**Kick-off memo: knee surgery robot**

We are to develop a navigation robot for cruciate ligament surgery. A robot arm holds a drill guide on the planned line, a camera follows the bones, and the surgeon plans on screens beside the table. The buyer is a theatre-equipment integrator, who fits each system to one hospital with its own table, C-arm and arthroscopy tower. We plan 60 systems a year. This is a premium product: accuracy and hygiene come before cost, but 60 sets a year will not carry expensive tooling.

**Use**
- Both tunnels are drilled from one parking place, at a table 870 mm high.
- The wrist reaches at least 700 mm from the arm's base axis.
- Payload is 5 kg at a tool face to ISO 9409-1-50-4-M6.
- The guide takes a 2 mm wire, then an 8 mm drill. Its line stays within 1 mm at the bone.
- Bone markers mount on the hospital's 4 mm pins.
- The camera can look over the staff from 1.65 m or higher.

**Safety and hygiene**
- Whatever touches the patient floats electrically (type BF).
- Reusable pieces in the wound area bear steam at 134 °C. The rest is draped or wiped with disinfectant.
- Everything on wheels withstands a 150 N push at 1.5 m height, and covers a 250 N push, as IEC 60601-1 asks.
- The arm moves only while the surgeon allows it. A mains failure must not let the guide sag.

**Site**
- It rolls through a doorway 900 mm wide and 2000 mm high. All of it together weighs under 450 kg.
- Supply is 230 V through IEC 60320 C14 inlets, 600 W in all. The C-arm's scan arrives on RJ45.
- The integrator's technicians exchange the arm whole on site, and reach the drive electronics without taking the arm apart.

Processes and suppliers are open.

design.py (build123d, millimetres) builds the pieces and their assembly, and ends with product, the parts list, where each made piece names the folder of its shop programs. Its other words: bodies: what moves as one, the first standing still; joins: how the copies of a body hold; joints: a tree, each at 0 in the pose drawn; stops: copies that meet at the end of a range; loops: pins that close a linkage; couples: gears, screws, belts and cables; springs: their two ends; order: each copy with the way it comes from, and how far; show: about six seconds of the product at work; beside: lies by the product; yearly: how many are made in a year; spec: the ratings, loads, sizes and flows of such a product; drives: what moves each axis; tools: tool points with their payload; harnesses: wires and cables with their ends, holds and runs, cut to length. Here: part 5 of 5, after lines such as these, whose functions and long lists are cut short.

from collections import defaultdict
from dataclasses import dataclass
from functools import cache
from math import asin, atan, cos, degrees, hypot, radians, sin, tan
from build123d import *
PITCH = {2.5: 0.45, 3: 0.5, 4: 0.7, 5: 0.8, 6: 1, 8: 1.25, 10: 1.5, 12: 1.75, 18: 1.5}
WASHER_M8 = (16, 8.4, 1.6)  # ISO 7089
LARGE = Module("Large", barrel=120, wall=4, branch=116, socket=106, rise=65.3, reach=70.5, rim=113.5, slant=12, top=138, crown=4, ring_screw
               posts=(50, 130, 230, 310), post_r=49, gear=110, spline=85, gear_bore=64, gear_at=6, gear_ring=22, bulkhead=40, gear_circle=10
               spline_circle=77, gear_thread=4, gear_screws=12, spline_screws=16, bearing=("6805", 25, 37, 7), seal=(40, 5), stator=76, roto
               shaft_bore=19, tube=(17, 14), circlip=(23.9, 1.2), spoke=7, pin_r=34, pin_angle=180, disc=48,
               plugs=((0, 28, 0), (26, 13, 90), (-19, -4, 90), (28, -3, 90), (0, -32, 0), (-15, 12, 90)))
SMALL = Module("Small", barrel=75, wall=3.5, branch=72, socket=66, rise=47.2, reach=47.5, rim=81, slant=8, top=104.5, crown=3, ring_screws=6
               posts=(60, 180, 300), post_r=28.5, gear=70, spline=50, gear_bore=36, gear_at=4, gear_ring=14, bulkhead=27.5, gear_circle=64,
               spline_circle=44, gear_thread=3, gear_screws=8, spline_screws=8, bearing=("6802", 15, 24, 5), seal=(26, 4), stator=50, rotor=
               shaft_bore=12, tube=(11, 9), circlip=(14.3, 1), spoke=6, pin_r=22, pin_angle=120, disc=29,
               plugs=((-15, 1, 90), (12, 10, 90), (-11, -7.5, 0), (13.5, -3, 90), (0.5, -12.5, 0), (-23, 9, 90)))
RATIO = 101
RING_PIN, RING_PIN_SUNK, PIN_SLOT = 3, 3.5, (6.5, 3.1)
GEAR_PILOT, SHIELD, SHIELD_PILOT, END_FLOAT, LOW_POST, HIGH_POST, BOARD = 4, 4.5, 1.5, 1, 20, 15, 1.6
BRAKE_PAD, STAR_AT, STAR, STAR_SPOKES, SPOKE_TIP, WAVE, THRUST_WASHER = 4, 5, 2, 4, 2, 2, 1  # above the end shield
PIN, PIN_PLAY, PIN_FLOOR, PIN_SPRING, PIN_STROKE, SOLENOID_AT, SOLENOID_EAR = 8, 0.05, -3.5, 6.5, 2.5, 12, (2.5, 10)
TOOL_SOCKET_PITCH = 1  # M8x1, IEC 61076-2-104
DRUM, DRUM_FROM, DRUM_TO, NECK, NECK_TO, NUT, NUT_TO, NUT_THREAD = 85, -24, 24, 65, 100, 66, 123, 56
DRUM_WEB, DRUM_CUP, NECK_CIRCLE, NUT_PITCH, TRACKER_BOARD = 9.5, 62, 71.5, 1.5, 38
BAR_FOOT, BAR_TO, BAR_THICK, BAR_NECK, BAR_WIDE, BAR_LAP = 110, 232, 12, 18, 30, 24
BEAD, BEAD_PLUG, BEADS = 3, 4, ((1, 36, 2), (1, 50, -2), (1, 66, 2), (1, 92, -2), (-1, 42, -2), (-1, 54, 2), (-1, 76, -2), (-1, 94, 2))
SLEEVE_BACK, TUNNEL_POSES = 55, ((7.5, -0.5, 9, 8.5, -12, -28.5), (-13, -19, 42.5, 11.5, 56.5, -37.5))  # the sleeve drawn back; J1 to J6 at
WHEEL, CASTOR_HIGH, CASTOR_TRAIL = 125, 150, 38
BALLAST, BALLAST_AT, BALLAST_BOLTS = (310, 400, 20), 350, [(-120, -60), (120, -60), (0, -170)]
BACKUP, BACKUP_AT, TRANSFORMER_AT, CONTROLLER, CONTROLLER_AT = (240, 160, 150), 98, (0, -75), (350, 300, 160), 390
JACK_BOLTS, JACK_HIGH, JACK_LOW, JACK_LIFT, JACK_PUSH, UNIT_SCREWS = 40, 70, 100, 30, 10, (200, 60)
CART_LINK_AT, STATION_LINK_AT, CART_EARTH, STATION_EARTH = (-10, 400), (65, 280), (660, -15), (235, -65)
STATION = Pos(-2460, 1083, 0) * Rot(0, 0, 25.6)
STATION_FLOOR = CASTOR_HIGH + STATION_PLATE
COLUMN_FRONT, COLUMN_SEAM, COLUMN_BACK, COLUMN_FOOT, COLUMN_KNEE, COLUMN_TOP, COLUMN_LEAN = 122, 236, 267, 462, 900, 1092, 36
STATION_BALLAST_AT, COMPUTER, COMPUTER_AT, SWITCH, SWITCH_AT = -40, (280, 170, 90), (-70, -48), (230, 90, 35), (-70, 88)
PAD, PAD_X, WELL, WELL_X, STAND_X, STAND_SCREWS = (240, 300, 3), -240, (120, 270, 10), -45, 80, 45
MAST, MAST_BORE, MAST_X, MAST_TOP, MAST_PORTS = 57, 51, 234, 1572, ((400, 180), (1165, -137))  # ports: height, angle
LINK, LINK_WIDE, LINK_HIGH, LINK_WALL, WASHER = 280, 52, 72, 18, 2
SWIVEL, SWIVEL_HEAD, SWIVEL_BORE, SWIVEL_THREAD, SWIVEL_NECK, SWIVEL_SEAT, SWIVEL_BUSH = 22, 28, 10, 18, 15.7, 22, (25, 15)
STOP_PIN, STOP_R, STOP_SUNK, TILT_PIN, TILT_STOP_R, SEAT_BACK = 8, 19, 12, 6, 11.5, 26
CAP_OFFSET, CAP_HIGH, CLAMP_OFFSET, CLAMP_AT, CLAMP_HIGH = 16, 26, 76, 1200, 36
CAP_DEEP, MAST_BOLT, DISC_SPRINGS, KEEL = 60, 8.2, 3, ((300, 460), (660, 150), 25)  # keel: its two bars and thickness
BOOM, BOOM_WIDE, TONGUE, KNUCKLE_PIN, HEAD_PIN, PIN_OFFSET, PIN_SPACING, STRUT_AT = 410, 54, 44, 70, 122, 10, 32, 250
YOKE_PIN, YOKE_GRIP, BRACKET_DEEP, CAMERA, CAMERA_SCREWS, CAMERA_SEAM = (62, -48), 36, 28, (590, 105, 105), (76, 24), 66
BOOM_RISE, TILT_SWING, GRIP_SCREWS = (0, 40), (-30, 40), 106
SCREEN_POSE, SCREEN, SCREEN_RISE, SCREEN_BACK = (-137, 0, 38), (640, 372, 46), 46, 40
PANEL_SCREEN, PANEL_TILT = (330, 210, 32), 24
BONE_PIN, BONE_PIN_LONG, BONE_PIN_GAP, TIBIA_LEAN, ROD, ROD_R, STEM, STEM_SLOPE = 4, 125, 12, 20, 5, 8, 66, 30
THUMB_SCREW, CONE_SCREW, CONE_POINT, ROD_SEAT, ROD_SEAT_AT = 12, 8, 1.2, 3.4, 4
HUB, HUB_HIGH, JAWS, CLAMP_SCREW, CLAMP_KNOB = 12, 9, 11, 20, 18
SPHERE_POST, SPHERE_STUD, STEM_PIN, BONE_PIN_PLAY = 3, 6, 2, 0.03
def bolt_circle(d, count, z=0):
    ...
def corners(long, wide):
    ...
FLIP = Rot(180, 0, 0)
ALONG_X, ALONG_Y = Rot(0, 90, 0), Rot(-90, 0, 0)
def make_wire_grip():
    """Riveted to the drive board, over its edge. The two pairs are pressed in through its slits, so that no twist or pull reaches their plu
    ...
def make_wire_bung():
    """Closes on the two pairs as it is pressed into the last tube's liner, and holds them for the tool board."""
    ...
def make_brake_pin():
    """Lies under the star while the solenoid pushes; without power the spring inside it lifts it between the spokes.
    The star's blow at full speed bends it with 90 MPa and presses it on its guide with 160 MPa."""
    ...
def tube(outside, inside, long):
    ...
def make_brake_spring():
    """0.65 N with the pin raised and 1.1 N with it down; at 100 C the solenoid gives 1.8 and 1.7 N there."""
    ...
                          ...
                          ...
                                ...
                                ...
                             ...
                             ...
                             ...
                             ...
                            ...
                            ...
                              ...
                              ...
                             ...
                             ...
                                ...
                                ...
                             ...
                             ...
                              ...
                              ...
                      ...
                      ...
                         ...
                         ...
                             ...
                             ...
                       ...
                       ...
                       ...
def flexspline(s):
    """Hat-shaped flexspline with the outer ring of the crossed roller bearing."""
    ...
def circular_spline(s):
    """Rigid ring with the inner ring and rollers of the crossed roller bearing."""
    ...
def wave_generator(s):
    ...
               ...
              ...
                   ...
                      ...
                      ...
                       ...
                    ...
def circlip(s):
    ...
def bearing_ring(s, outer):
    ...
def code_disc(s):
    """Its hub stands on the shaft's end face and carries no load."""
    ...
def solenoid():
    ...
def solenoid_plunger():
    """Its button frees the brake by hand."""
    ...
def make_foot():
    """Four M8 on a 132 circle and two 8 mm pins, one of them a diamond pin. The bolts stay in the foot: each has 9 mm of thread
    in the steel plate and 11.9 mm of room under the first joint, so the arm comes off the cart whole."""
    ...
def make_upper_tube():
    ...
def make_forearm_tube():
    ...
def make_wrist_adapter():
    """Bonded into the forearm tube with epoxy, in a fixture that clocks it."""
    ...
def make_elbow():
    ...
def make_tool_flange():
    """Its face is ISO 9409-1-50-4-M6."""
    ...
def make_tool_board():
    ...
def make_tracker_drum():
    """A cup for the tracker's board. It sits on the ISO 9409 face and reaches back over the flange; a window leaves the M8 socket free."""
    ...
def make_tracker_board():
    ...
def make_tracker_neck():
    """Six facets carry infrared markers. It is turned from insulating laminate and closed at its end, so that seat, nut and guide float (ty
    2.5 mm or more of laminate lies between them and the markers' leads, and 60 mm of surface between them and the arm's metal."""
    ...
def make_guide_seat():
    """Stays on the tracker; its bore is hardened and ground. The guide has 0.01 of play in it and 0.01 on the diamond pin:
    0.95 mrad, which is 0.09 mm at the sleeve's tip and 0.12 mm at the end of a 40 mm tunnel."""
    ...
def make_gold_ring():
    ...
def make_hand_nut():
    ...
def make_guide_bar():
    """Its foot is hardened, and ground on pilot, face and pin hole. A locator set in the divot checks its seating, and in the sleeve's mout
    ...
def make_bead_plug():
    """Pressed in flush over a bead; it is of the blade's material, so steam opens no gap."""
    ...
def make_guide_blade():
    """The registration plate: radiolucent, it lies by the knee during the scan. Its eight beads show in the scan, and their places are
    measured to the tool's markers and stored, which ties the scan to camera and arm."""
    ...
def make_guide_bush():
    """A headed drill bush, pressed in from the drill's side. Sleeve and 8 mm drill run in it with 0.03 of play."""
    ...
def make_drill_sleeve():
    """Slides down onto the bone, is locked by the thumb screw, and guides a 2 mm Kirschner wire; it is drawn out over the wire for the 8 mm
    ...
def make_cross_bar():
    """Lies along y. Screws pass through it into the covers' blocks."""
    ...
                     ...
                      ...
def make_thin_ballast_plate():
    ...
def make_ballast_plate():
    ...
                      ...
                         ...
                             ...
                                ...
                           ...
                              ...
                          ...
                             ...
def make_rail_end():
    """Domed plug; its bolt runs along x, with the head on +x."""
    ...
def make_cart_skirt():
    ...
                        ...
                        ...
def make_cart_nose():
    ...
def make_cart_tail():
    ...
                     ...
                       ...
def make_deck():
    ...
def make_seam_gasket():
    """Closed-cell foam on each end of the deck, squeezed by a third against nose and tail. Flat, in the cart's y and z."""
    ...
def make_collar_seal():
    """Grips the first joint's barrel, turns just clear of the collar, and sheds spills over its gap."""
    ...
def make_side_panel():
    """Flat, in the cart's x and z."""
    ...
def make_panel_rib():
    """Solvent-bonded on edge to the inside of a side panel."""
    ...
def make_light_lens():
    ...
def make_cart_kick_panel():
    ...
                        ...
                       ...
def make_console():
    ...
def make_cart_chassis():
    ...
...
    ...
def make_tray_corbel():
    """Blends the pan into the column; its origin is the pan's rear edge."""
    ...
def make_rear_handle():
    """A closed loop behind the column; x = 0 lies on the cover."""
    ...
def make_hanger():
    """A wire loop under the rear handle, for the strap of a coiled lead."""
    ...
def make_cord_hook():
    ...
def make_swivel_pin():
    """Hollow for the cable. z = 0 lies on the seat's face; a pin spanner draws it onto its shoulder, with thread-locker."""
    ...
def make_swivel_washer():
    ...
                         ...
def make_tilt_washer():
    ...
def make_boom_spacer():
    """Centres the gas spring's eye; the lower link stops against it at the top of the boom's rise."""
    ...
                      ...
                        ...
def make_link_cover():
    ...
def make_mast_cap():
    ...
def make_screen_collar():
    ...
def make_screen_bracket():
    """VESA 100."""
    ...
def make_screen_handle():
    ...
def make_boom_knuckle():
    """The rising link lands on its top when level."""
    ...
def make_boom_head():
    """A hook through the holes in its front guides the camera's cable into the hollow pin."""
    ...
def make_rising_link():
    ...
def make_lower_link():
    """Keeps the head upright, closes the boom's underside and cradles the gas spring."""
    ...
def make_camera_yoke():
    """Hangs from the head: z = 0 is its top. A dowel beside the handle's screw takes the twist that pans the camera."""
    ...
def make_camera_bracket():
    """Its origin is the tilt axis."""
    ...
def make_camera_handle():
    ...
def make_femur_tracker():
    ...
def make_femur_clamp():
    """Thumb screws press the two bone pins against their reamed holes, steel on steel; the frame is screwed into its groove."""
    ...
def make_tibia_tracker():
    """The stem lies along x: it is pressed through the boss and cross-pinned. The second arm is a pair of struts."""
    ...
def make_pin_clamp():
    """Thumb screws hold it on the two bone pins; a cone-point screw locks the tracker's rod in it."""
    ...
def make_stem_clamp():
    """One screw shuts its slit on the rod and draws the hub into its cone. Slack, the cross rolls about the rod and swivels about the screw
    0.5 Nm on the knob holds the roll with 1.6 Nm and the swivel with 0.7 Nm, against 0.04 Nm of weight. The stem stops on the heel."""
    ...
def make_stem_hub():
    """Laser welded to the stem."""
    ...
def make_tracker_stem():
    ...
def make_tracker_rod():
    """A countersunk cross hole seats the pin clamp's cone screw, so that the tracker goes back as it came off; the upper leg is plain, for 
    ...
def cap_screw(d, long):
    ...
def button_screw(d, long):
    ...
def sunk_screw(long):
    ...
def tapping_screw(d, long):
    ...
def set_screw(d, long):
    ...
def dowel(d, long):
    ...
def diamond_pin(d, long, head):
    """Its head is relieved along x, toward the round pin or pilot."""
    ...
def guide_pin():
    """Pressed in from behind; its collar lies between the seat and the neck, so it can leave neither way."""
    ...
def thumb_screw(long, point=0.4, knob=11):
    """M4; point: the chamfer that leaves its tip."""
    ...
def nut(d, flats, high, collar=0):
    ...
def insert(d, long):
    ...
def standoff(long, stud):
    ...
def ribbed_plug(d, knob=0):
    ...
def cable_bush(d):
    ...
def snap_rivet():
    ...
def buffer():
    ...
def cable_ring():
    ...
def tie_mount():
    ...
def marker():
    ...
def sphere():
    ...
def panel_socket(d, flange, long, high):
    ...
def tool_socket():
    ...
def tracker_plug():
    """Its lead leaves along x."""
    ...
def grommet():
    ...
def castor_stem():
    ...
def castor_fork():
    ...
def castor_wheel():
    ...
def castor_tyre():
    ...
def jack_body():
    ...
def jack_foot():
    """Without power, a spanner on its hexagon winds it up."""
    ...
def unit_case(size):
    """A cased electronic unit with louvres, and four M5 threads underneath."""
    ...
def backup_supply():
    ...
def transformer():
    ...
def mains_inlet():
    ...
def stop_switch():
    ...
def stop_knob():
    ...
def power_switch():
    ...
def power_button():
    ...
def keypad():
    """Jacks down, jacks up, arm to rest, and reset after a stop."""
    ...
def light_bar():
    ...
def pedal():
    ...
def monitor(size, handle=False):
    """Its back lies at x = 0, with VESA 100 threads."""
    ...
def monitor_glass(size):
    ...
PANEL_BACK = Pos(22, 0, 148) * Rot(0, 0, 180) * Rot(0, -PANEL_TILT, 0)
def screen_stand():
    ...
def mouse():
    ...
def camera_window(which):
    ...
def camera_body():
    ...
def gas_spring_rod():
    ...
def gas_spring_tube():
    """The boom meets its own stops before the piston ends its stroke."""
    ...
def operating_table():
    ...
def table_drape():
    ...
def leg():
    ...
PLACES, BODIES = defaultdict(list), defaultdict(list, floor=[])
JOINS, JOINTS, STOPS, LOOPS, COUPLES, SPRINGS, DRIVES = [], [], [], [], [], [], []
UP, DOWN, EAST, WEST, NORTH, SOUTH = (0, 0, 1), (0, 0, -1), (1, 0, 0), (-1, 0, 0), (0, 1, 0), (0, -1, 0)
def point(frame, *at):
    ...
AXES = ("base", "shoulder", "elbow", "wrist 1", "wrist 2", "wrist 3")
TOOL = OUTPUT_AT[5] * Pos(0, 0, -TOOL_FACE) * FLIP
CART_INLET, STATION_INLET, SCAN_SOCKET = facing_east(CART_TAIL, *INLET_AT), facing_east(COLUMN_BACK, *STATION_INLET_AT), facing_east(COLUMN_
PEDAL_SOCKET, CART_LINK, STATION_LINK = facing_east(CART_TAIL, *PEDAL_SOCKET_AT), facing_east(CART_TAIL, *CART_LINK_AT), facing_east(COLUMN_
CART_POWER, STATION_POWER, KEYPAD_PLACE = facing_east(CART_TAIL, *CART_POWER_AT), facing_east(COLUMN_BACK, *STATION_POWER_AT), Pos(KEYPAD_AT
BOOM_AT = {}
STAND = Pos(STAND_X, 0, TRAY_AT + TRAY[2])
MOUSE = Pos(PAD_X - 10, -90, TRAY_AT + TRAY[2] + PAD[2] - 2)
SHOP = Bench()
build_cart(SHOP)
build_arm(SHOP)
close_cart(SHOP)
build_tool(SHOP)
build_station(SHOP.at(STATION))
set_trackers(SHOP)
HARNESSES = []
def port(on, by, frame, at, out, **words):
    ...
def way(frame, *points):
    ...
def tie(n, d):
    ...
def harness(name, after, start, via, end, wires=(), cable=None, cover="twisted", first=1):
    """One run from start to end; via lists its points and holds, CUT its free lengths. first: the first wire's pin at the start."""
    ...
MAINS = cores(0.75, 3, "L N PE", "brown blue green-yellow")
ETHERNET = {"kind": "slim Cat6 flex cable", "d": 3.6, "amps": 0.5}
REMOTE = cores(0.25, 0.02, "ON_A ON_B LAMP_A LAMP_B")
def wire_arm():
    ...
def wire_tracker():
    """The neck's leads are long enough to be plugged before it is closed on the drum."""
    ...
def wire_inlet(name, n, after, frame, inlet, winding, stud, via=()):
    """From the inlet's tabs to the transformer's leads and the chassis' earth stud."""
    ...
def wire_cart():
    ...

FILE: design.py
def wire_station():
    here, after, top, backup = STATION, "@cabinet back", STATION_FLOOR + BALLAST[2] + 80, STATION_BALLAST_AT - BACKUP_AT + BACKUP[1] / 2
    low, mast = MAST_PORTS[0][0], MAST_X - MAST / 2

    def computer(by, y, z, side=1):
        return port("Computer-1", by, here, (COMPUTER_AT[0] + side * COMPUTER[0] / 2, y, z), (side, 0, 0))

    def switch(by, y, side=1):
        return port("Network switch-1", by, here, (SWITCH_AT[0] + side * SWITCH[0] / 2, y, 373), (side, 0, 0))

    def outlet(y, z):
        return port("Backup supply-2", "C13", here, (backup, y, z), EAST)

    def through_link(frame):
        return way(frame, (0, 0, -SWIVEL_SEAT - 4), (0, 0, 22), (28, 0, 48), (LINK - 28, 0, 24), (LINK, 0, 50), (LINK, 0, LINK_HIGH + SWIVEL_SEAT + 2))

    wire_inlet("station", 2, "@station power", here, here * STATION_INLET, (70, -30, top), (*STATION_EARTH, STATION_FLOOR + 0.6), [tie(4, 6)])
    harness("station backup", "@station power", port("Transformer-2", "lead", here, (70, 30, top), UP), [], outlet(10, 310), cable=MAINS)
    harness("computer supply", "@station power", outlet(-85, 315), way(here, (150, -70, 325), (205, -62, 355), (160, -65, 385)), computer("C13", -65, 385), cable=MAINS)
    harness("switch supply", "@station power", outlet(95, 290), way(here, (80, 125, 290), (140, 148, 335)), switch("C13", 118), cable=MAINS)
    harness("computer link", "@station power", computer("RJ45", 0, 385, -1), way(here, (-262, 30, 380)), switch("RJ45", 62, -1), cable=ETHERNET)
    harness("station link", after, switch("RJ45", 75), way(here, (170, 70, 370), (200, 66, 320)), port("Link socket-2", "lead", here * STATION_LINK, (0, 0, -18), DOWN), cable=ETHERNET)
    harness("scan link", after, switch("RJ45", 94), way(here, (130, 88, 372), (190, 80, 350)), port("Scan socket-1", "lead", here * SCAN_SOCKET, (0, 0, -24), DOWN), cable=ETHERNET)
    harness("station power button", "@station power", port("Power switch-2", "lead", here * STATION_POWER, (0, 0, -22), DOWN), way(here, (190, 72, 290), (100, 62, 300)),
            port("Backup supply-2", "Micro-Fit 2x2", here, (backup, 55, 310), EAST), cable=REMOTE)
    for name, plug, y, onward, end, d in (("lower screen", "USB-C", -126, [], port("Lower screen-1", "USB-C", here * STAND * PANEL_BACK, (0, 120, -30), WEST), 4),
                                          ("mouse", "USB-A", -138, [(40, -146, 853), (-100, -144, 853)], port("Mouse-1", "lead", here * MOUSE, (56, 0, 6), EAST), 3)):
        rise = way(here, (130, y + 14, 435), (139, y + 8, 480), (139, y, COLUMN_PORT[1] - 40), (COLUMN_FRONT, y, COLUMN_PORT[1]), *onward)
        harness(name, "Mouse-1", computer(plug, 2 * y + 152, 415), rise, end, cable={"kind": "USB cable", "d": d, "amps": 0.6})

    def into_mast(y):
        return way(here, (mast - 20, y, low - 3), (mast, y, low), (MAST_X + 10, y, low + 50))

    out = way(BOOM_AT["collar"] * Pos(0, 0, MAST_PORTS[1][0] - CLAMP_AT), (-8, 0, -60), (MAST / 2, 0, 0), (CLAMP_OFFSET - 15, 0, 8), (CLAMP_OFFSET, 0, 35))
    harness("main screen", "Screen handle-1", computer("USB-C", -5, 398), into_mast(-4) + out + through_link(BOOM_AT["screen_link"]) + way(BOOM_AT["bracket"], (-5, 0, 100)),
            port("Main screen-1", "push-pull 9", BOOM_AT["screen"], (0, 0, 110), WEST, fitted_in_place=True), cable={"kind": "USB cable", "d": 4, "amps": 2})
    boom = way(BOOM_AT["knee"], (-6, 0, KNUCKLE_PIN - 32), (-5, 0, KNUCKLE_PIN - 4), (2, 0, KNUCKLE_PIN + 11)) + way(BOOM_AT["rising"], (30, 0, 14), (STRUT_AT, 0, 14), (BOOM - 40, 0, -6))
    head = way(BOOM_AT["head"], (12, 0, HEAD_PIN - 10), (-7, 0, HEAD_PIN - 30), (0, 0, 32)) + way(BOOM_AT["yoke"], (0, 0, -20), (0, 0, -66), (-5, 30, -92), (5, 62, -50))
    past_bolts = way(here, *[(MAST_X + CAP_OFFSET, 4, z) for z in (CLAMP_AT, MAST_TOP - CAP_DEEP)])
    harness("camera", "@camera", switch("RJ45", 53), into_mast(4) + past_bolts + through_link(BOOM_AT["level"]) + boom + head,
            port("Camera-1", "RJ45", BOOM_AT["camera"], (0, 62, 0), WEST, fitted_in_place=True), cable=ETHERNET)


wire_arm()
wire_tracker()
wire_cart()
wire_station()


# ================================================================ pieces
ALLOY, CAST, STEEL, STAINLESS, ACETAL, COVER = "aluminium 6061-T6", "aluminium A356", "mild steel S235", "stainless steel 304", "acetal (POM)", "ABS V0"

GREY, SILVER, WHITE, FRAME = "#83878a paint", "#a9adb8 paint", "#f1f0f0 paint", "dark grey paint"
LARGE_MOTOR = "frameless servo motor 76x30, 48 V 10 A, 1.35 Nm rated, 2.1 Nm peak at 16 A, 3100 rpm"
SMALL_MOTOR = "frameless servo motor 50x15, 48 V 1.5 A, 0.19 Nm rated, 0.5 Nm peak at 4 A, 3100 rpm"
SOLENOID_NAME = "tubular push solenoid 13x20, 24 ohm, 12 V 6 W at 25 % duty: 3 N at 2.5 mm; 1.5 W without end: 2 N seated"
CASTOR_NAME = "twin-wheel castor 125 mm with brake, M12 stem, 120 kg"
JACK_NAME = "electric levelling jack actuator 24 V 1.5 A, 1500 N, self-locking, with hand release"
STOP_NAME = "emergency stop switch 22 mm, latching, two NC contacts"
POWER_NAME = "push-button switch 22 mm, latching, with pilot lamp, 24 V"
MAIN_SCREEN, LOWER_SCREEN = "27 inch touch monitor, 20 V 40 W on one cable", "14 inch touch monitor, USB-C 20 V 12 W"
CAMERA_NAME = "stereo infrared tracking camera, powered Ethernet 25 W"
GAS_SPRING = "gas spring 8/18, 500 N, stroke 25"


def made(name, material, finish):
    return {"folder": name.lower().replace(" ", "_"), "material": material, "finish": finish}


def threads(d, places, long, male=False, pitch=None):
    return [{"male": male, "d": d, "pitch": pitch or PITCH[d], "from": point(p, 0, 0, 0), "to": point(p, 0, 0, long)} for p in places]


def bought(name, finish, grams, screwed=()):
    return {"bought": name, "finish": finish, "grams": grams, **({"threads": screwed} if screwed else {})}


def gear_name(s):
    return f"hollow strain wave reducer size {25 if s is LARGE else 14}, {RATIO}:1, with crossed roller bearing"


def standoff_words(long, stud):
    return bought(f"hexagon standoff M3x{long}, male-female", "zinc steel", 3, threads(3, [Pos()], -stud, True) + threads(3, [Pos(0, 0, long)], -8))


UNIT_THREADS = threads(5, [Pos(*p) for p in corners(*UNIT_SCREWS)], 10)
VESA = threads(4, [Pos(0, *p) * ALONG_X for p in corners(100, 100)], 8)
MADE = [
    (CAST, GREY, ["Large housing", "Small housing", "Elbow"]),
    (ALLOY, "aluminium", ["Large output flange", "Small output flange", "Large end shield", "Small end shield", "Foot", "Upper tube", "Forearm tube",
        "Wrist adapter", "Tool flange", "Cord hook"]),
    (STAINLESS, "stainless steel", ["Large cable tube", "Small cable tube", "Hand nut", "Cart rail lug", "Station rail lug", "Cart rail stay",
        "Station rail stay", "Pin clamp", "Femur clamp", "Stem hub", "Tracker stem", "Tracker rod", "Cart rail", "Station rail", "Rail end", "Cart rail spacer", "Station rail spacer", "Hanger"]),
    ("alloy steel 42CrMo4", "steel", ["Large motor shaft", "Small motor shaft", "Brake pin"]),
    ("phosphor bronze", "bronze", ["Large friction ring", "Small friction ring"]),
    ("alloy steel 42CrMo4", "blackened steel", ["Large brake star", "Small brake star"]),
    ("phenolic laminate", "#7a4a28 plastic", ["Large tube bush", "Small tube bush"]),
    ("FR4", "green plastic", ["Large drive board", "Small drive board", "Tool board", "Tracker board"]),
    ("PA12", "#a5cde3 paint", ["Large cap", "Small cap"]),
    ("foam", "black rubber", ["Large gasket", "Small gasket", "Seam gasket"]),
    (ACETAL, "dark grey plastic", ["Large slide ring", "Small slide ring"]),
    ("rubber EPDM", "black rubber", ["Large band", "Small band", "Elbow band", "Collar seal", "Wire grip", "Wire bung"]),
    ("spring steel", "steel", ["Brake spring"]),
    (ALLOY, "#a3a28e paint", ["Tracker drum"]),
    ("phenolic laminate", "#a3a28e paint", ["Tracker neck"]),
    ("titanium grade 2", "titanium", ["Stem clamp"]),
    ("PA6", "white plastic", ["Large tube liner", "Small tube liner"]),
    ("brass C360", "brass", ["Gold ring"]),
    ("stainless steel 420", "stainless steel", ["Guide seat", "Guide bar", "Guide bush", "Drill sleeve"]),
    ("PPSU", "#e2dbc6 plastic", ["Guide blade", "Bead plug", "Femur tracker", "Tibia tracker"]),
    (STEEL, FRAME, ["Cart chassis", "Cart post", "Cart beam", "Cart shelf", "Mount plate", "Deck plate", "Panel bar", "Panel post", "Cross bar", "Rail bar",
        "Front stile", "Rear stile", "Top ledge", "Panel sill",
        "Tail lug", "Ballast plate", "Thin ballast plate", "Station chassis", "Keel plate", "Thin keel plate", "Mast", "Mast brace", "Upright", "Shelf leg", "Station shelf", "Tray arm", "Column lug"]),
    ("ABS", "white plastic", ["Cover block", "Skirt block"]),
    (COVER, "white plastic", ["Panel rib", "Cabinet rib"]),
    (COVER, "#2e2c30 paint", ["Cart skirt", "Station skirt"]),
    (COVER, SILVER, ["Cart nose", "Cabinet nose", "Column front", "Column back"]),
    (COVER, WHITE, ["Deck", "Cart tail", "Side panel", "Cart kick panel", "Cabinet", "Cabinet kick panel", "Cabinet back", "Tray", "Tray corbel"]),
    (COVER, "#e4dcd8 paint", ["Cabinet lid"]),
    ("PA12", SILVER, ["Near collar", "Far collar"]),
    ("PA12", WHITE, ["Console", "Column cap"]),
    ("acrylic", "#ffe6a0 plastic", ["Light lens"]),
    ("rubber EPDM", "#55606c rubber", ["Mouse pad"]),
    ("rubber EPDM", "#3a3540 rubber", ["Tread strip"]),
    ("aluminium 5052-H32", WHITE, ["Tray pan", "Link cover"]),
    (ALLOY, WHITE, ["Rear handle", "Mast cap", "Screen collar", "Boom link", "Screen link", "Screen bracket", "Boom knuckle", "Boom head", "Rising link",
        "Lower link", "Camera yoke", "Camera bracket"]),
    ("alloy steel 42CrMo4", "blackened steel", ["Swivel pin"]),
    (ACETAL, "white plastic", ["Swivel washer", "Hinge washer", "Tilt washer", "Boom spacer"]),
    ("PA12", "#2f8f9b paint", ["Camera handle"]),
    ("PA12", "#3c86d8 paint", ["Screen handle"]),
]
PIECES = {
    **{name: made(name, material, finish) for material, finish, names in MADE for name in names},
    "Large flexspline": bought(gear_name(LARGE), "steel", 640),
    "Large circular spline": bought(gear_name(LARGE), "steel", 620, threads(LARGE.gear_thread, bolt_circle(LARGE.spline_circle, LARGE.spline_screws, LARGE.gear_at), 9)),
    "Large wave generator": bought(gear_name(LARGE), "steel", 180),
    "Large stator": bought(LARGE_MOTOR, "copper", 420),
    "Large rotor": bought(LARGE_MOTOR, "blackened steel", 130),
    "Large bearing outer": {"bought": "BEARING 6805"},
    "Large bearing inner": {"bought": "BEARING 6805"},
    "Large code disc": bought("reflective code disc 48 mm on an aluminium hub, 1080 lines and index", "aluminium", 9),
    "Large magnet ring": bought("absolute encoder magnet ring 25 mm", "blackened steel", 5),
    "Large shaft seal": bought("radial shaft seal 30x40x5 NBR", "black rubber", 6),
    "Large clutch spring": bought("wave spring washer 25x33, nested, 500 N at 2, free height 3.5", "steel", 3),
    "Large thrust washer": bought("shim washer DIN 988 25x35x1", "steel", 3.7),
    "Large circlip": {**bought("circlip DIN 471 25x1.2", "blackened steel", 1.9), "flexible": True},
    "Large preload spring": bought("wave spring washer for a 37 mm bearing, 200 N at 1, free height 2.5", "steel", 1.2),
    "Small flexspline": bought(gear_name(SMALL), "steel", 200),
    "Small circular spline": bought(gear_name(SMALL), "steel", 200, threads(SMALL.gear_thread, bolt_circle(SMALL.spline_circle, SMALL.spline_screws, SMALL.gear_at), 9)),
    "Small wave generator": bought(gear_name(SMALL), "steel", 50),
    "Small stator": bought(SMALL_MOTOR, "copper", 75),
    "Small rotor": bought(SMALL_MOTOR, "blackened steel", 25),
    "Small bearing outer": {"bought": "BEARING 6802"},
    "Small bearing inner": {"bought": "BEARING 6802"},
    "Small code disc": bought("reflective code disc 29 mm on an aluminium hub, 614 lines and index", "aluminium", 4),
    "Small magnet ring": bought("absolute encoder magnet ring 19 mm", "blackened steel", 3.5),
    "Small shaft seal": bought("radial shaft seal 20x26x4 NBR", "black rubber", 2),
    "Small clutch spring": bought("wave spring washer 15x23, 100 N at 2, free height 3.5", "steel", 1),
    "Small thrust washer": bought("shim washer DIN 988 15x21x1", "steel", 1.3),
    "Small circlip": {**bought("circlip DIN 471 15x1", "blackened steel", 0.7), "flexible": True},
    "Small preload spring": bought("wave spring washer for a 24 mm bearing, 60 N at 1, free height 2.5", "steel", 0.4),
    "Solenoid": bought(SOLENOID_NAME, "zinc steel", 14),
    "Solenoid plunger": bought(SOLENOID_NAME, "steel", 3),
    "Standoff M3x20": standoff_words(LOW_POST, 10),
    "Standoff M3x15": standoff_words(HIGH_POST, 6),
    "Spacer 8": bought("brass spacer 2.7x5x8", "brass", 0.9),
    "Spacer 3": bought("brass spacer 2.7x5x3", "brass", 0.4),
    "Tool socket": bought("M8 panel socket, 8 pins, with leads", "stainless steel", 2.5, threads(8, [Pos()], -7, True, TOOL_SOCKET_PITCH) + threads(8, [Pos(0, 0, 1.5)], 6, True, TOOL_SOCKET_PITCH)),
    "Tracker plug": bought("angled M8 plug, 8 pins, with leads", "black plastic", 4, threads(8, [Pos(0, 0, 2)], 5.5, pitch=TOOL_SOCKET_PITCH)),
    "Tracker grommet": bought("silicone rubber sleeve grommet for a 5 mm hole", "black rubber", 0.2),
    "Infrared marker": bought("infrared LED marker 6 mm, 850 nm, 150 degree beam, 3.3 V 85 mA, potted with its resistor, with leads", "#2a2a28 plastic", 0.2),
    "Bead": {"bought": "BALL 3", "finish": "stainless steel"},
    "Cap screw M2.5x8": {"bought": "ISO4762 M2.5x8"},
    "Cap screw M2.5x16": {"bought": "ISO4762 M2.5x16"},
    "Cap screw M3x14": {"bought": "ISO4762 M3x14"},
    "Cap screw M3x20": {"bought": "ISO4762 M3x20"},
    "Cap screw M4x16": {"bought": "ISO4762 M4x16"},
    "Cap screw M4x30": {"bought": "ISO4762 M4x30"},
    "Cap screw M6x16": {"bought": "ISO4762 M6x16"},
    "Cap screw M6x25": {"bought": "ISO4762 M6x25"},
    "Cap screw M6x50": {"bought": "ISO4762 M6x50"},
    "Cap screw M6x60": {"bought": "ISO4762 M6x60"},
    "Cap screw M8x16": {"bought": "ISO4762 M8x16"},
    "Cap screw M8x20": {"bought": "ISO4762 M8x20"},
    "Cap screw M8x50": {"bought": "ISO4762 M8x50"},
    "Cap screw M8x80": {"bought": "ISO4762 M8x80"},
    "Cap screw M8x90": {"bought": "ISO4762 M8x90"},
    "Cap screw M8x100": {"bought": "ISO4762 M8x100"},
    "Cap screw M10x30": {"bought": "ISO4762 M10x30"},
    "Cap screw M10x45": {"bought": "ISO4762 M10x45"},
    "Button screw M3x6": {"bought": "ISO7380 M3x6"},
    "Button screw M3x8": {"bought": "ISO7380 M3x8"},
    "Button screw M3x12": {"bought": "ISO7380 M3x12"},
    "Button screw M4x10": {"bought": "ISO7380 M4x10"},
    "Button screw M4x12": {"bought": "ISO7380 M4x12"},
    "Button screw M5x12": {"bought": "ISO7380 M5x12"},
    "Button screw M5x30": {"bought": "ISO7380 M5x30"},
    "Button screw M6x16": {"bought": "ISO7380 M6x16"},
    "Button screw M8x70": {"bought": "ISO7380 M8x70"},
    "Sunk screw M3x8": {"bought": "ISO10642 M3x8"},
    "Sunk screw M3x10": {"bought": "ISO10642 M3x10"},
    "Sunk screw M3x12": {"bought": "ISO10642 M3x12 A4", "finish": "stainless steel"},
    "Sunk screw M3x20": {"bought": "ISO10642 M3x20 A4", "finish": "stainless steel"},
    "Tapping screw 4.2x16": {"bought": "TAPPING 4.2x16"},
    "Tapping screw 4.2x25": {"bought": "TAPPING 4.2x25"},
    "Tapping screw 4.2x32": {"bought": "TAPPING 4.2x32"},
    "Thumb screw": bought("stainless thumb screw M4x12, flat point", "stainless steel", 5, threads(4, [Pos()], -THUMB_SCREW, True)),
    "Clamp screw": bought("stainless thumb screw M4x20, knob 18", "stainless steel", 12, threads(4, [Pos()], -CLAMP_SCREW, True)),
    "Cone screw": bought("stainless thumb screw M4x8, cone point", "stainless steel", 5, threads(4, [Pos()], CONE_POINT - CONE_SCREW, True)),
    "Set screw M6x8": {"bought": "ISO4026 M6x8"},
    "Dowel 2x12": {"bought": "ISO2338 2x12 A4", "finish": "stainless steel"},
    "Dowel 3x6": {"bought": "ISO2338 3x6"},
    "Dowel 6x14": {"bought": "ISO2338 6x14"},
    "Dowel 8x20": {"bought": "ISO2338 8x20"},
    "Diamond pin": bought("hardened diamond locating pin 8 m6 x 20", "steel", 7),
    "Guide pin": bought("hardened stainless diamond locating pin 4 m6 x 22, with collar", "stainless steel", 2),
    "Dowel 8x44": {"bought": "ISO2338 8x44"},
    "Dowel 8x54": bought("hardened dowel pin 8 m6, cut to 54", "steel", 21),
    "Stop pin": bought("hardened dowel pin ISO 8734 8 m6 x 20", "steel", 8),
    "Swivel bush": bought("plain bearing bush 22x25x15, PTFE lined", "bronze", 11),
    "Link plug": bought("ribbed LDPE plug for a 30 mm hole", "white plastic", 4),
    "Knob plug": bought("ribbed LDPE plug with a knob, for a 30 mm hole", "#f0e6c8 plastic", 6),
    "Cable bush": bought("nylon grommet bush for a 22 mm hole", "white plastic", 1),
    "Insert M3": {"bought": "INSERT M3x4"},
    "Lock nut M3": {"bought": "ISO10511 M3"},
    "Lock nut M8": {"bought": "ISO7040 M8"},
    "Nut M16": {"bought": "ISO4035 M16x1.5"},
    "Nut M22": bought("panel nut M22x1.5", "black plastic", 4, threads(22, [Pos()], 6, pitch=1.5)),
    "Insert M6": {"bought": "INSERT M6x10"},
    "Castor stem": bought(CASTOR_NAME, "zinc steel", 60, threads(12, [Pos(0, 0, CASTOR_HIGH)], 12, True)),
    "Castor fork": bought(CASTOR_NAME, "light grey plastic", 400),
    "Castor wheel": bought(CASTOR_NAME, "#ddd6d2 plastic", 260),
    "Castor tyre": bought(CASTOR_NAME, "#26262a plastic", 60),
    "Jack": bought(JACK_NAME, "black paint", 1600),
    "Jack foot": bought(JACK_NAME, "blackened steel", 600),
    "Controller": bought("robot controller 230 V 750 W with 48 V 15 A supply, safety board with delayed cut-off, braking resistor and fan", "light grey paint", 9000, UNIT_THREADS),
    "Computer": bought("medical computer 230 V 250 W", "black paint", 4000, UNIT_THREADS),
    "Network switch": bought("network switch with powered Ethernet, 230 V 40 W", "dark grey paint", 800, UNIT_THREADS),
    "Backup supply": bought("uninterruptible supply 230 V 800 VA with fused, sealed lead battery and remote on-off input", "black paint", 9000),
    "Transformer": bought("medical isolating transformer 230 V 800 VA, potted, with thermal fuse", "black plastic", 7000),
    "Mains inlet": bought("C14 inlet 230 V with switch, 4 A fuses and filter", "black plastic", 90),
    "Stop switch": bought(STOP_NAME, "white plastic", 45, threads(22, [Pos()], -14, True, 1.5)),
    "Stop knob": bought(STOP_NAME, "#c8281e plastic", 10),
    "Power switch": bought(POWER_NAME, "stainless steel", 30, threads(22, [Pos()], -14, True, 1.5)),
    "Power button": bought(POWER_NAME, "#2f9b4f plastic", 3),
    "Keypad": bought("sealed membrane keypad 24 V, four keys, self-adhesive", "#e6c65a plastic", 35),
    "Light bar": bought("amber LED bar 24 V 3 W", "#ffd060 plastic", 110),
    "Pedal socket": bought("M12 panel socket, 4 pins, with leads", "stainless steel", 25, threads(16, [Pos()], -18, True, 1.5)),
    "Link socket": bought("M12 Ethernet panel socket with cable", "stainless steel", 25, threads(16, [Pos()], -18, True, 1.5)),
    "Scan socket": bought("RJ45 Ethernet panel socket M22 with 4 kV network isolator and cable", "black plastic", 25, threads(22, [Pos()], -24, True, 1.5)),
    "Earth stud": {"bought": "ISO4026 M5x20"},
    "Earth lock washer": bought("serrated lock washer DIN 6798 M5", "zinc steel", 0.25),
    "Earth nut": {"bought": "ISO4032 M5"},
    "Washer M6": {"bought": "ISO7089 M6"},
    "Washer M8": {"bought": "ISO7089 M8"},
    "Tie mount": bought("self-adhesive cable tie mount 19x19", "white plastic", 0.7),
    "Snap rivet": {**bought("nylon snap rivet for a 2.2 mm hole, grip 4.6", "black plastic", 0.05), "flexible": True},
    "Buffer": bought("self-adhesive rubber buffer 72x44x26", "black rubber", 90),
    "Cable ring": bought("nylon cable ring 72x42 with a 6 mm stem", "black plastic", 9),
    "Drape knob": bought("stainless knurled knob M4x4", "stainless steel", 4, threads(4, [Pos()], -4, True)),
    "Pedal": bought("sealed foot switch 24 V, two channels, with 3.5 m lead", "#3a4a60 plastic", 700),
    "Main screen": bought(MAIN_SCREEN, "black plastic", 6500, VESA + threads(4, [Pos(SCREEN[2] - 12, y, -SCREEN[1] / 2) for y in (-GRIP_SCREWS, GRIP_SCREWS)], 10)),
    "Main screen glass": bought(MAIN_SCREEN, "#2b3848 plastic", 500),
    "Lower screen": bought(LOWER_SCREEN, "black plastic", 1500, VESA),
    "Lower screen glass": bought(LOWER_SCREEN, "#3f86bd plastic", 150),
    "Screen stand": bought("desk stand for a VESA 100 monitor", "black plastic", 900, threads(5, [Pos(0, y) for y in (-STAND_SCREWS, STAND_SCREWS)], 11)),
    "Mouse": bought("washable USB mouse", "white plastic", 100),
    "Camera": bought(CAMERA_NAME, "white plastic", 1550, threads(4, [Pos(0, *p) * ALONG_X for p in corners(*CAMERA_SCREWS)], 8)),
    "Camera left window": bought(CAMERA_NAME, "#2a1218 plastic", 40),
    "Camera right window": bought(CAMERA_NAME, "#2a1218 plastic", 40),
    "Camera face": bought(CAMERA_NAME, "#aaa0a2 plastic", 70),
    "Gas spring": bought(GAS_SPRING, "black paint", 110),
    "Gas spring rod": bought(GAS_SPRING, "chrome", 60),
    "Swivel spring": bought("wave spring washer 22x28, 200 N at 1, free height 2", "steel", 2),
    "Disc springs": bought("three disc spring washers DIN 2093 A16 in series, 1000 N at 3, free height 3.75", "steel", 3),
    "Bone pin": bought("Steinmann bone pin 4x125", "stainless steel", 12),
    "Reflective sphere": bought("reflective marker sphere 11.5 mm on a snap post with M3 stud", "light grey plastic", 1.2, threads(3, [Pos()], -SPHERE_STUD, True)),
    "Operating table": {**bought("operating table", "stainless steel", 150000), "prop": True},
    "Table drape": {**bought("surgical drape", "#2f8fe0 fabric", 400), "material": "fabric", "prop": True},
    "Leg": {**bought("knee specimen", "#8a7264 plastic", 3500), "prop": True},
}
PIECES["Guide seat"]["threads"] = threads(NUT_THREAD, [Pos(0, 0, NECK_TO + 2)], BAR_FOOT - NECK_TO - 2, True, NUT_PITCH)
PIECES["Hand nut"]["threads"] = threads(NUT_THREAD, [Pos(0, 0, NECK_TO)], BAR_FOOT + 1 - NECK_TO, pitch=NUT_PITCH)
PIECES["Swivel pin"]["threads"] = threads(SWIVEL_THREAD, [Pos(0, 0, -SWIVEL_SEAT)], SWIVEL_SEAT - 6, True)
for seat, place in (("Mast cap", Pos(CAP_OFFSET, 0, CAP_HIGH)), ("Screen collar", Pos(CLAMP_OFFSET, 0, CLAMP_HIGH)), ("Screen bracket", FLIP), ("Boom knuckle", FLIP), ("Boom head", FLIP)):
    PIECES[seat]["threads"] = threads(SWIVEL_THREAD, [place * Pos(0, 0, -3)], 3 - SWIVEL_SEAT)


def placed(name, shape):
    return [place * shape for place in PLACES[name]]


if __name__ == "__main__":
    assembly = Compound(children=[
        *placed("Large housing", make_large_housing()),  # Large housing
        *placed("Small housing", make_small_housing()),  # Small housing
        *placed("Large output flange", make_large_output_flange()),  # Large output flange
        *placed("Small output flange", make_small_output_flange()),  # Small output flange
        *placed("Large cable tube", make_large_cable_tube()),  # Large cable tube
        *placed("Small cable tube", make_small_cable_tube()),  # Small cable tube
        *placed("Large tube liner", make_large_tube_liner()),  # Large tube liner
        *placed("Small tube liner", make_small_tube_liner()),  # Small tube liner
        *placed("Large tube bush", make_large_tube_bush()),  # Large tube bush
        *placed("Small tube bush", make_small_tube_bush()),  # Small tube bush
        *placed("Large motor shaft", make_large_motor_shaft()),  # Large motor shaft
        *placed("Small motor shaft", make_small_motor_shaft()),  # Small motor shaft
        *placed("Large end shield", make_large_end_shield()),  # Large end shield
        *placed("Small end shield", make_small_end_shield()),  # Small end shield
        *placed("Large friction ring", make_large_friction_ring()),  # Large friction ring
        *placed("Small friction ring", make_small_friction_ring()),  # Small friction ring
        *placed("Large brake star", make_large_brake_star()),  # Large brake star
        *placed("Small brake star", make_small_brake_star()),  # Small brake star
        *placed("Large drive board", make_large_drive_board()),  # Large drive board
        *placed("Small drive board", make_small_drive_board()),  # Small drive board
        *placed("Large cap", make_large_cap()),  # Large cap
        *placed("Small cap", make_small_cap()),  # Small cap
        *placed("Large gasket", make_large_gasket()),  # Large gasket
        *placed("Small gasket", make_small_gasket()),  # Small gasket
        *placed("Large slide ring", make_large_slide_ring()),  # Large slide ring
        *placed("Small slide ring", make_small_slide_ring()),  # Small slide ring
        *placed("Large band", make_large_band()),  # Large band
        *placed("Small band", make_small_band()),  # Small band
        *placed("Elbow band", make_elbow_band()),  # Elbow band
        *placed("Brake pin", make_brake_pin()),  # Brake pin
        *placed("Wire grip", make_wire_grip()),  # Wire grip
        *placed("Wire bung", make_wire_bung()),  # Wire bung
        *placed("Brake spring", make_brake_spring()),  # Brake spring
        *placed("Elbow", make_elbow()),  # Elbow
        *placed("Foot", make_foot()),  # Foot
        *placed("Upper tube", make_upper_tube()),  # Upper tube
        *placed("Forearm tube", make_forearm_tube()),  # Forearm tube
        *placed("Wrist adapter", make_wrist_adapter()),  # Wrist adapter
        *placed("Tool flange", make_tool_flange()),  # Tool flange
        *placed("Tool board", make_tool_board()),  # Tool board
        *placed("Tracker drum", make_tracker_drum()),  # Tracker drum
        *placed("Tracker neck", make_tracker_neck()),  # Tracker neck
        *placed("Tracker board", make_tracker_board()),  # Tracker board
        *placed("Guide seat", make_guide_seat()),  # Guide seat
        *placed("Gold ring", make_gold_ring()),  # Gold ring
        *placed("Guide bar", make_guide_bar()),  # Guide bar
        *placed("Guide bush", make_guide_bush()),  # Guide bush
        *placed("Drill sleeve", make_drill_sleeve()),  # Drill sleeve
        *placed("Tracker rod", make_tracker_rod()),  # Tracker rod
        *placed("Tracker stem", make_tracker_stem()),  # Tracker stem
        *placed("Hand nut", make_hand_nut()),  # Hand nut
        *placed("Cart rail lug", make_cart_rail_lug()),  # Cart rail lug
        *placed("Station rail lug", make_station_rail_lug()),  # Station rail lug
        *placed("Cart rail stay", make_cart_rail_stay()),  # Cart rail stay
        *placed("Station rail stay", make_station_rail_stay()),  # Station rail stay
        *placed("Pin clamp", make_pin_clamp()),  # Pin clamp
        *placed("Stem clamp", make_stem_clamp()),  # Stem clamp
        *placed("Stem hub", make_stem_hub()),  # Stem hub
        *placed("Femur clamp", make_femur_clamp()),  # Femur clamp
        *placed("Cart rail", make_cart_rail()),  # Cart rail
        *placed("Station rail", make_station_rail()),  # Station rail
        *placed("Rail end", make_rail_end()),  # Rail end
        *placed("Cart rail spacer", make_cart_rail_spacer()),  # Cart rail spacer
        *placed("Station rail spacer", make_station_rail_spacer()),  # Station rail spacer
        *placed("Guide blade", make_guide_blade()),  # Guide blade
        *placed("Bead plug", make_bead_plug()),  # Bead plug
        *placed("Femur tracker", make_femur_tracker()),  # Femur tracker
        *placed("Tibia tracker", make_tibia_tracker()),  # Tibia tracker
        *placed("Cart chassis", make_cart_chassis()),  # Cart chassis
        *placed("Cart post", make_cart_post()),  # Cart post
        *placed("Cart beam", make_cart_beam()),  # Cart beam
        *placed("Cart shelf", make_cart_shelf()),  # Cart shelf
        *placed("Mount plate", make_mount_plate()),  # Mount plate
        *placed("Deck plate", make_deck_plate()),  # Deck plate
        *placed("Panel bar", make_panel_bar()),  # Panel bar
        *placed("Panel post", make_panel_post()),  # Panel post
        *placed("Front stile", make_front_stile()),  # Front stile
        *placed("Rear stile", make_rear_stile()),  # Rear stile
        *placed("Top ledge", make_top_ledge()),  # Top ledge
        *placed("Panel sill", make_panel_sill()),  # Panel sill
        *placed("Cross bar", make_cross_bar()),  # Cross bar
        *placed("Rail bar", make_rail_bar()),  # Rail bar
        *placed("Tail lug", make_tail_lug()),  # Tail lug
        *placed("Ballast plate", make_ballast_plate()),  # Ballast plate
        *placed("Thin ballast plate", make_thin_ballast_plate()),  # Thin ballast plate
        *placed("Station chassis", make_station_chassis()),  # Station chassis
        *placed("Keel plate", make_keel_plate()),  # Keel plate
        *placed("Thin keel plate", make_thin_keel_plate()),  # Thin keel plate
        *placed("Mast", make_mast()),  # Mast
        *placed("Mast brace", make_mast_brace()),  # Mast brace
        *placed("Upright", make_upright()),  # Upright
        *placed("Shelf leg", make_shelf_leg()),  # Shelf leg
        *placed("Station shelf", make_station_shelf()),  # Station shelf
        *placed("Tray arm", make_tray_arm()),  # Tray arm
        *placed("Column lug", make_column_lug()),  # Column lug
        *placed("Cover block", make_cover_block()),  # Cover block
        *placed("Skirt block", make_skirt_block()),  # Skirt block
        *placed("Cart skirt", make_cart_skirt()),  # Cart skirt
        *placed("Station skirt", make_station_skirt()),  # Station skirt
        *placed("Cart nose", make_cart_nose()),  # Cart nose
        *placed("Cabinet nose", make_cabinet_nose()),  # Cabinet nose
        *placed("Column front", make_column_front()),  # Column front
        *placed("Column back", make_column_back()),  # Column back
        *placed("Deck", make_deck()),  # Deck
        *placed("Seam gasket", make_seam_gasket()),  # Seam gasket
        *placed("Collar seal", make_collar_seal()),  # Collar seal
        *placed("Cart tail", make_cart_tail()),  # Cart tail
        *placed("Side panel", make_side_panel()),  # Side panel
        *placed("Panel rib", make_panel_rib()),  # Panel rib
        *placed("Cart kick panel", make_cart_kick_panel()),  # Cart kick panel
        *placed("Cabinet", make_cabinet()),  # Cabinet
        *placed("Cabinet rib", make_cabinet_rib()),  # Cabinet rib
        *placed("Cabinet kick panel", make_cabinet_kick_panel()),  # Cabinet kick panel
        *placed("Cabinet back", make_cabinet_back()),  # Cabinet back
        *placed("Tray", make_tray()),  # Tray
        *placed("Cabinet lid", make_cabinet_lid()),  # Cabinet lid
        *placed("Near collar", make_near_collar()),  # Near collar
        *placed("Far collar", make_far_collar()),  # Far collar
        *placed("Console", make_console()),  # Console
        *placed("Column cap", make_column_cap()),  # Column cap
        *placed("Light lens", make_light_lens()),  # Light lens
        *placed("Mouse pad", make_mouse_pad()),  # Mouse pad
        *placed("Tread strip", make_tread_strip()),  # Tread strip
        *placed("Hanger", make_hanger()),  # Hanger
        *placed("Tray pan", make_tray_pan()),  # Tray pan
        *placed("Tray corbel", make_tray_corbel()),  # Tray corbel
        *placed("Link cover", make_link_cover()),  # Link cover
        *placed("Cord hook", make_cord_hook()),  # Cord hook
        *placed("Rear handle", make_rear_handle()),  # Rear handle
        *placed("Mast cap", make_mast_cap()),  # Mast cap
        *placed("Screen collar", make_screen_collar()),  # Screen collar
        *placed("Boom link", make_boom_link()),  # Boom link
        *placed("Screen link", make_screen_link()),  # Screen link
        *placed("Screen bracket", make_screen_bracket()),  # Screen bracket
        *placed("Boom knuckle", make_boom_knuckle()),  # Boom knuckle
        *placed("Boom head", make_boom_head()),  # Boom head
        *placed("Rising link", make_rising_link()),  # Rising link
        *placed("Lower link", make_lower_link()),  # Lower link
        *placed("Camera yoke", make_camera_yoke()),  # Camera yoke
        *placed("Camera bracket", make_camera_bracket()),  # Camera bracket
        *placed("Swivel pin", make_swivel_pin()),  # Swivel pin
        *placed("Swivel washer", make_swivel_washer()),  # Swivel washer
        *placed("Hinge washer", make_hinge_washer()),  # Hinge washer
        *placed("Tilt washer", make_tilt_washer()),  # Tilt washer
        *placed("Boom spacer", make_boom_spacer()),  # Boom spacer
        *placed("Camera handle", make_camera_handle()),  # Camera handle
        *placed("Screen handle", make_screen_handle()),  # Screen handle
        *placed("Large flexspline", flexspline(LARGE)),  # Large flexspline
        *placed("Large circular spline", circular_spline(LARGE)),  # Large circular spline
        *placed("Large wave generator", wave_generator(LARGE)),  # Large wave generator
        *placed("Large stator", stator(LARGE)),  # Large stator
        *placed("Large rotor", rotor(LARGE)),  # Large rotor
        *placed("Large bearing outer", bearing_ring(LARGE, True)),  # Large bearing outer
        *placed("Large bearing inner", bearing_ring(LARGE, False)),  # Large bearing inner
        *placed("Large code disc", code_disc(LARGE)),  # Large code disc
        *placed("Large magnet ring", magnet_ring(LARGE)),  # Large magnet ring
        *placed("Large shaft seal", shaft_seal(LARGE)),  # Large shaft seal
        *placed("Large clutch spring", clutch_spring(LARGE)),  # Large clutch spring
        *placed("Large thrust washer", thrust_washer(LARGE)),  # Large thrust washer
        *placed("Large circlip", circlip(LARGE)),  # Large circlip
        *placed("Large preload spring", preload_spring(LARGE)),  # Large preload spring
        *placed("Small flexspline", flexspline(SMALL)),  # Small flexspline
        *placed("Small circular spline", circular_spline(SMALL)),  # Small circular spline
        *placed("Small wave generator", wave_generator(SMALL)),  # Small wave generator
        *placed("Small stator", stator(SMALL)),  # Small stator
        *placed("Small rotor", rotor(SMALL)),  # Small rotor
        *placed("Small bearing outer", bearing_ring(SMALL, True)),  # Small bearing outer
        *placed("Small bearing inner", bearing_ring(SMALL, False)),  # Small bearing inner
        *placed("Small code disc", code_disc(SMALL)),  # Small code disc
        *placed("Small magnet ring", magnet_ring(SMALL)),  # Small magnet ring
        *placed("Small shaft seal", shaft_seal(SMALL)),  # Small shaft seal
        *placed("Small clutch spring", clutch_spring(SMALL)),  # Small clutch spring
        *placed("Small thrust washer", thrust_washer(SMALL)),  # Small thrust washer
        *placed("Small circlip", circlip(SMALL)),  # Small circlip
        *placed("Small preload spring", preload_spring(SMALL)),  # Small preload spring
        *placed("Solenoid", solenoid()),  # Solenoid
        *placed("Solenoid plunger", solenoid_plunger()),  # Solenoid plunger
        *placed("Standoff M3x20", standoff(LOW_POST, 10)),  # Standoff M3x20
        *placed("Standoff M3x15", standoff(HIGH_POST, 6)),  # Standoff M3x15
        *placed("Spacer 8", tube(5, 2.7, SOLENOID_AT - BRAKE_PAD)),  # Spacer 8
        *placed("Spacer 3", tube(5, 2.7, 3)),  # Spacer 3
        *placed("Tool socket", tool_socket()),  # Tool socket
        *placed("Tracker plug", tracker_plug()),  # Tracker plug
        *placed("Tracker grommet", grommet()),  # Tracker grommet
        *placed("Infrared marker", marker()),  # Infrared marker
        *placed("Cap screw M2.5x8", cap_screw(2.5, 8)),  # Cap screw M2.5x8
        *placed("Cap screw M2.5x16", cap_screw(2.5, 16)),  # Cap screw M2.5x16
        *placed("Cap screw M3x14", cap_screw(3, 14)),  # Cap screw M3x14
        *placed("Cap screw M3x20", cap_screw(3, 20)),  # Cap screw M3x20
        *placed("Cap screw M4x16", cap_screw(4, 16)),  # Cap screw M4x16
        *placed("Cap screw M4x30", cap_screw(4, 30)),  # Cap screw M4x30
        *placed("Cap screw M6x16", cap_screw(6, 16)),  # Cap screw M6x16
        *placed("Cap screw M6x25", cap_screw(6, 25)),  # Cap screw M6x25
        *placed("Cap screw M6x50", cap_screw(6, 50)),  # Cap screw M6x50
        *placed("Cap screw M6x60", cap_screw(6, 60)),  # Cap screw M6x60
        *placed("Cap screw M8x16", cap_screw(8, 16)),  # Cap screw M8x16
        *placed("Cap screw M8x20", cap_screw(8, 20)),  # Cap screw M8x20
        *placed("Cap screw M8x50", cap_screw(8, 50)),  # Cap screw M8x50
        *placed("Cap screw M8x80", cap_screw(8, 80)),  # Cap screw M8x80
        *placed("Cap screw M8x90", cap_screw(8, 90)),  # Cap screw M8x90
        *placed("Cap screw M8x100", cap_screw(8, 100)),  # Cap screw M8x100
        *placed("Cap screw M10x30", cap_screw(10, 30)),  # Cap screw M10x30
        *placed("Cap screw M10x45", cap_screw(10, 45)),  # Cap screw M10x45
        *placed("Button screw M3x6", button_screw(3, 6)),  # Button screw M3x6
        *placed("Button screw M3x8", button_screw(3, 8)),  # Button screw M3x8
        *placed("Button screw M3x12", button_screw(3, 12)),  # Button screw M3x12
        *placed("Button screw M4x10", button_screw(4, 10)),  # Button screw M4x10
        *placed("Button screw M4x12", button_screw(4, 12)),  # Button screw M4x12
        *placed("Button screw M5x12", button_screw(5, 12)),  # Button screw M5x12
        *placed("Button screw M5x30", button_screw(5, 30)),  # Button screw M5x30
        *placed("Button screw M6x16", button_screw(6, 16)),  # Button screw M6x16
        *placed("Button screw M8x70", button_screw(8, 70)),  # Button screw M8x70
        *placed("Sunk screw M3x8", sunk_screw(8)),  # Sunk screw M3x8
        *placed("Sunk screw M3x10", sunk_screw(10)),  # Sunk screw M3x10
        *placed("Sunk screw M3x12", sunk_screw(12)),  # Sunk screw M3x12
        *placed("Sunk screw M3x20", sunk_screw(20)),  # Sunk screw M3x20

        *placed("Tapping screw 4.2x16", tapping_screw(4.2, 16)),  # Tapping screw 4.2x16
        *placed("Tapping screw 4.2x25", tapping_screw(4.2, 25)),  # Tapping screw 4.2x25
        *placed("Tapping screw 4.2x32", tapping_screw(4.2, 32)),  # Tapping screw 4.2x32
        *placed("Thumb screw", thumb_screw(THUMB_SCREW)),  # Thumb screw
        *placed("Clamp screw", thumb_screw(CLAMP_SCREW, knob=CLAMP_KNOB)),  # Clamp screw
        *placed("Cone screw", thumb_screw(CONE_SCREW, CONE_POINT)),  # Cone screw
        *placed("Set screw M6x8", set_screw(6, 8)),  # Set screw M6x8
        *placed("Dowel 2x12", dowel(STEM_PIN, 12)),  # Dowel 2x12
        *placed("Dowel 3x6", dowel(RING_PIN, 6)),  # Dowel 3x6
        *placed("Dowel 6x14", dowel(6, 14)),  # Dowel 6x14
        *placed("Dowel 8x20", dowel(8, 20)),  # Dowel 8x20
        *placed("Diamond pin", diamond_pin(8, 20, 7)),  # Diamond pin
        *placed("Guide pin", guide_pin()),  # Guide pin
        *placed("Bead", Sphere(BEAD / 2)),  # Bead
        *placed("Dowel 8x44", dowel(8, 44)),  # Dowel 8x44
        *placed("Dowel 8x54", dowel(8.01, 54)),  # Dowel 8x54
        *placed("Stop pin", dowel(STOP_PIN + 0.01, 20)),  # Stop pin
        *placed("Swivel bush", tube(SWIVEL_BUSH[0], SWIVEL + 0.02, SWIVEL_BUSH[1])),  # Swivel bush
        *placed("Link plug", ribbed_plug(SWIVEL_HEAD + 2)),  # Link plug
        *placed("Knob plug", ribbed_plug(SWIVEL_HEAD + 2, 18)),  # Knob plug
        *placed("Cable bush", cable_bush(22)),  # Cable bush
        *placed("Insert M3", insert(3, 4)),  # Insert M3
        *placed("Lock nut M3", nut(3, 5.5, 2.4, 1.6)),  # Lock nut M3
        *placed("Lock nut M8", nut(8, 13, 6.8, 2.4)),  # Lock nut M8
        *placed("Nut M16", nut(16, 24, 8)),  # Nut M16
        *placed("Nut M22", nut(22, 28, 6)),  # Nut M22
        *placed("Insert M6", insert(6, 10)),  # Insert M6
        *placed("Castor stem", castor_stem()),  # Castor stem
        *placed("Castor fork", castor_fork()),  # Castor fork
        *placed("Castor wheel", castor_wheel()),  # Castor wheel
        *placed("Castor tyre", castor_tyre()),  # Castor tyre
        *placed("Jack", jack_body()),  # Jack
        *placed("Jack foot", jack_foot()),  # Jack foot
        *placed("Controller", unit_case(CONTROLLER)),  # Controller
        *placed("Computer", unit_case(COMPUTER)),  # Computer
        *placed("Network switch", unit_case(SWITCH)),  # Network switch
        *placed("Backup supply", backup_supply()),  # Backup supply
        *placed("Transformer", transformer()),  # Transformer
        *placed("Mains inlet", mains_inlet()),  # Mains inlet
        *placed("Stop switch", stop_switch()),  # Stop switch
        *placed("Stop knob", stop_knob()),  # Stop knob
        *placed("Power switch", power_switch()),  # Power switch
        *placed("Power button", power_button()),  # Power button
        *placed("Keypad", keypad()),  # Keypad
        *placed("Light bar", light_bar()),  # Light bar
        *placed("Pedal socket", panel_socket(16, 22, 18, 4)),  # Pedal socket
        *placed("Link socket", panel_socket(16, 22, 18, 4)),  # Link socket
        *placed("Scan socket", panel_socket(22, 28, 24, 4)),  # Scan socket
        *placed("Earth stud", set_screw(5, 20)),  # Earth stud
        *placed("Earth lock washer", tube(10, 5.3, 0.6)),  # Earth lock washer
        *placed("Earth nut", nut(5, 8, 4.7)),  # Earth nut
        *placed("Washer M6", tube(12, 6.4, 1.6)),  # Washer M6
        *placed("Washer M8", tube(*WASHER_M8)),  # Washer M8
        *placed("Tie mount", tie_mount()),  # Tie mount
        *placed("Snap rivet", snap_rivet()),  # Snap rivet
        *placed("Buffer", buffer()),  # Buffer
        *placed("Cable ring", cable_ring()),  # Cable ring
        *placed("Drape knob", thumb_screw(4)),  # Drape knob
        *placed("Pedal", pedal()),  # Pedal
        *placed("Main screen", monitor(SCREEN, True)),  # Main screen
        *placed("Main screen glass", monitor_glass(SCREEN)),  # Main screen glass
        *placed("Lower screen", monitor(PANEL_SCREEN)),  # Lower screen
        *placed("Lower screen glass", monitor_glass(PANEL_SCREEN)),  # Lower screen glass
        *placed("Screen stand", screen_stand()),  # Screen stand
        *placed("Mouse", mouse()),  # Mouse
        *placed("Camera", camera_body()),  # Camera
        *placed("Camera left window", camera_window("left")),  # Camera left window
        *placed("Camera right window", camera_window("right")),  # Camera right window
        *placed("Camera face", camera_window("middle")),  # Camera face
        *placed("Gas spring", gas_spring_tube()),  # Gas spring
        *placed("Gas spring rod", gas_spring_rod()),  # Gas spring rod
        *placed("Swivel spring", tube(SWIVEL_HEAD, SWIVEL + 0.4, 1)),  # Swivel spring
        *placed("Disc springs", tube(16, 8.2, DISC_SPRINGS)),  # Disc springs
        *placed("Bone pin", dowel(BONE_PIN, BONE_PIN_LONG)),  # Bone pin
        *placed("Reflective sphere", sphere()),  # Reflective sphere
        *placed("Operating table", operating_table()),  # Operating table
        *placed("Table drape", table_drape()),  # Table drape
        *placed("Leg", leg()),  # Leg
    ])

product = {
    "name": "Knee surgery navigation robot",
    "yearly": 60,
    "pieces": PIECES,
    "bodies": dict(BODIES),
    "joins": JOINS,
    "joints": JOINTS,
    "stops": STOPS,
    "loops": LOOPS,
    "couples": COUPLES,
    "springs": SPRINGS,
    "drives": DRIVES,
    # Stretched out with 5 kg, of which the guide is a part, the shoulder holds 96 Nm and has 54 Nm left for speeding up.
    "tools": [{"on": "Tool flange-1", "at": point(TOOL, 0, 0, 0), "payload_kg": 5}],
    "harnesses": HARNESSES,
    "order": SHOP.steps,
    "beside": ["Pedal-1", "Station chassis-1", "Operating table-1"],
    "show": [
        {"move": {"boom elbow": 76, "boom rise": -8, "camera pan": -94, "camera tilt": 8, "tracker roll": 15, "tracker swivel": -30, "drill sleeve": SLEEVE_BACK}, "seconds": 1},
        {"move": dict(zip(AXES, (20, 14, 18, 20, -25, 30))), "seconds": 1},
        *[step for pose in TUNNEL_POSES for step in ({"move": dict(zip(AXES, pose)), "seconds": 1.4}, {"move": {"drill sleeve": 0}, "seconds": 0.5},
                                                     {"move": {"drill sleeve": SLEEVE_BACK}, "seconds": 0.4})],
        {"move": dict.fromkeys(AXES, 0), "seconds": 1.2},
    ],
    "spec": {"grams": 373000, "volts": 230, "watts": 600},
}
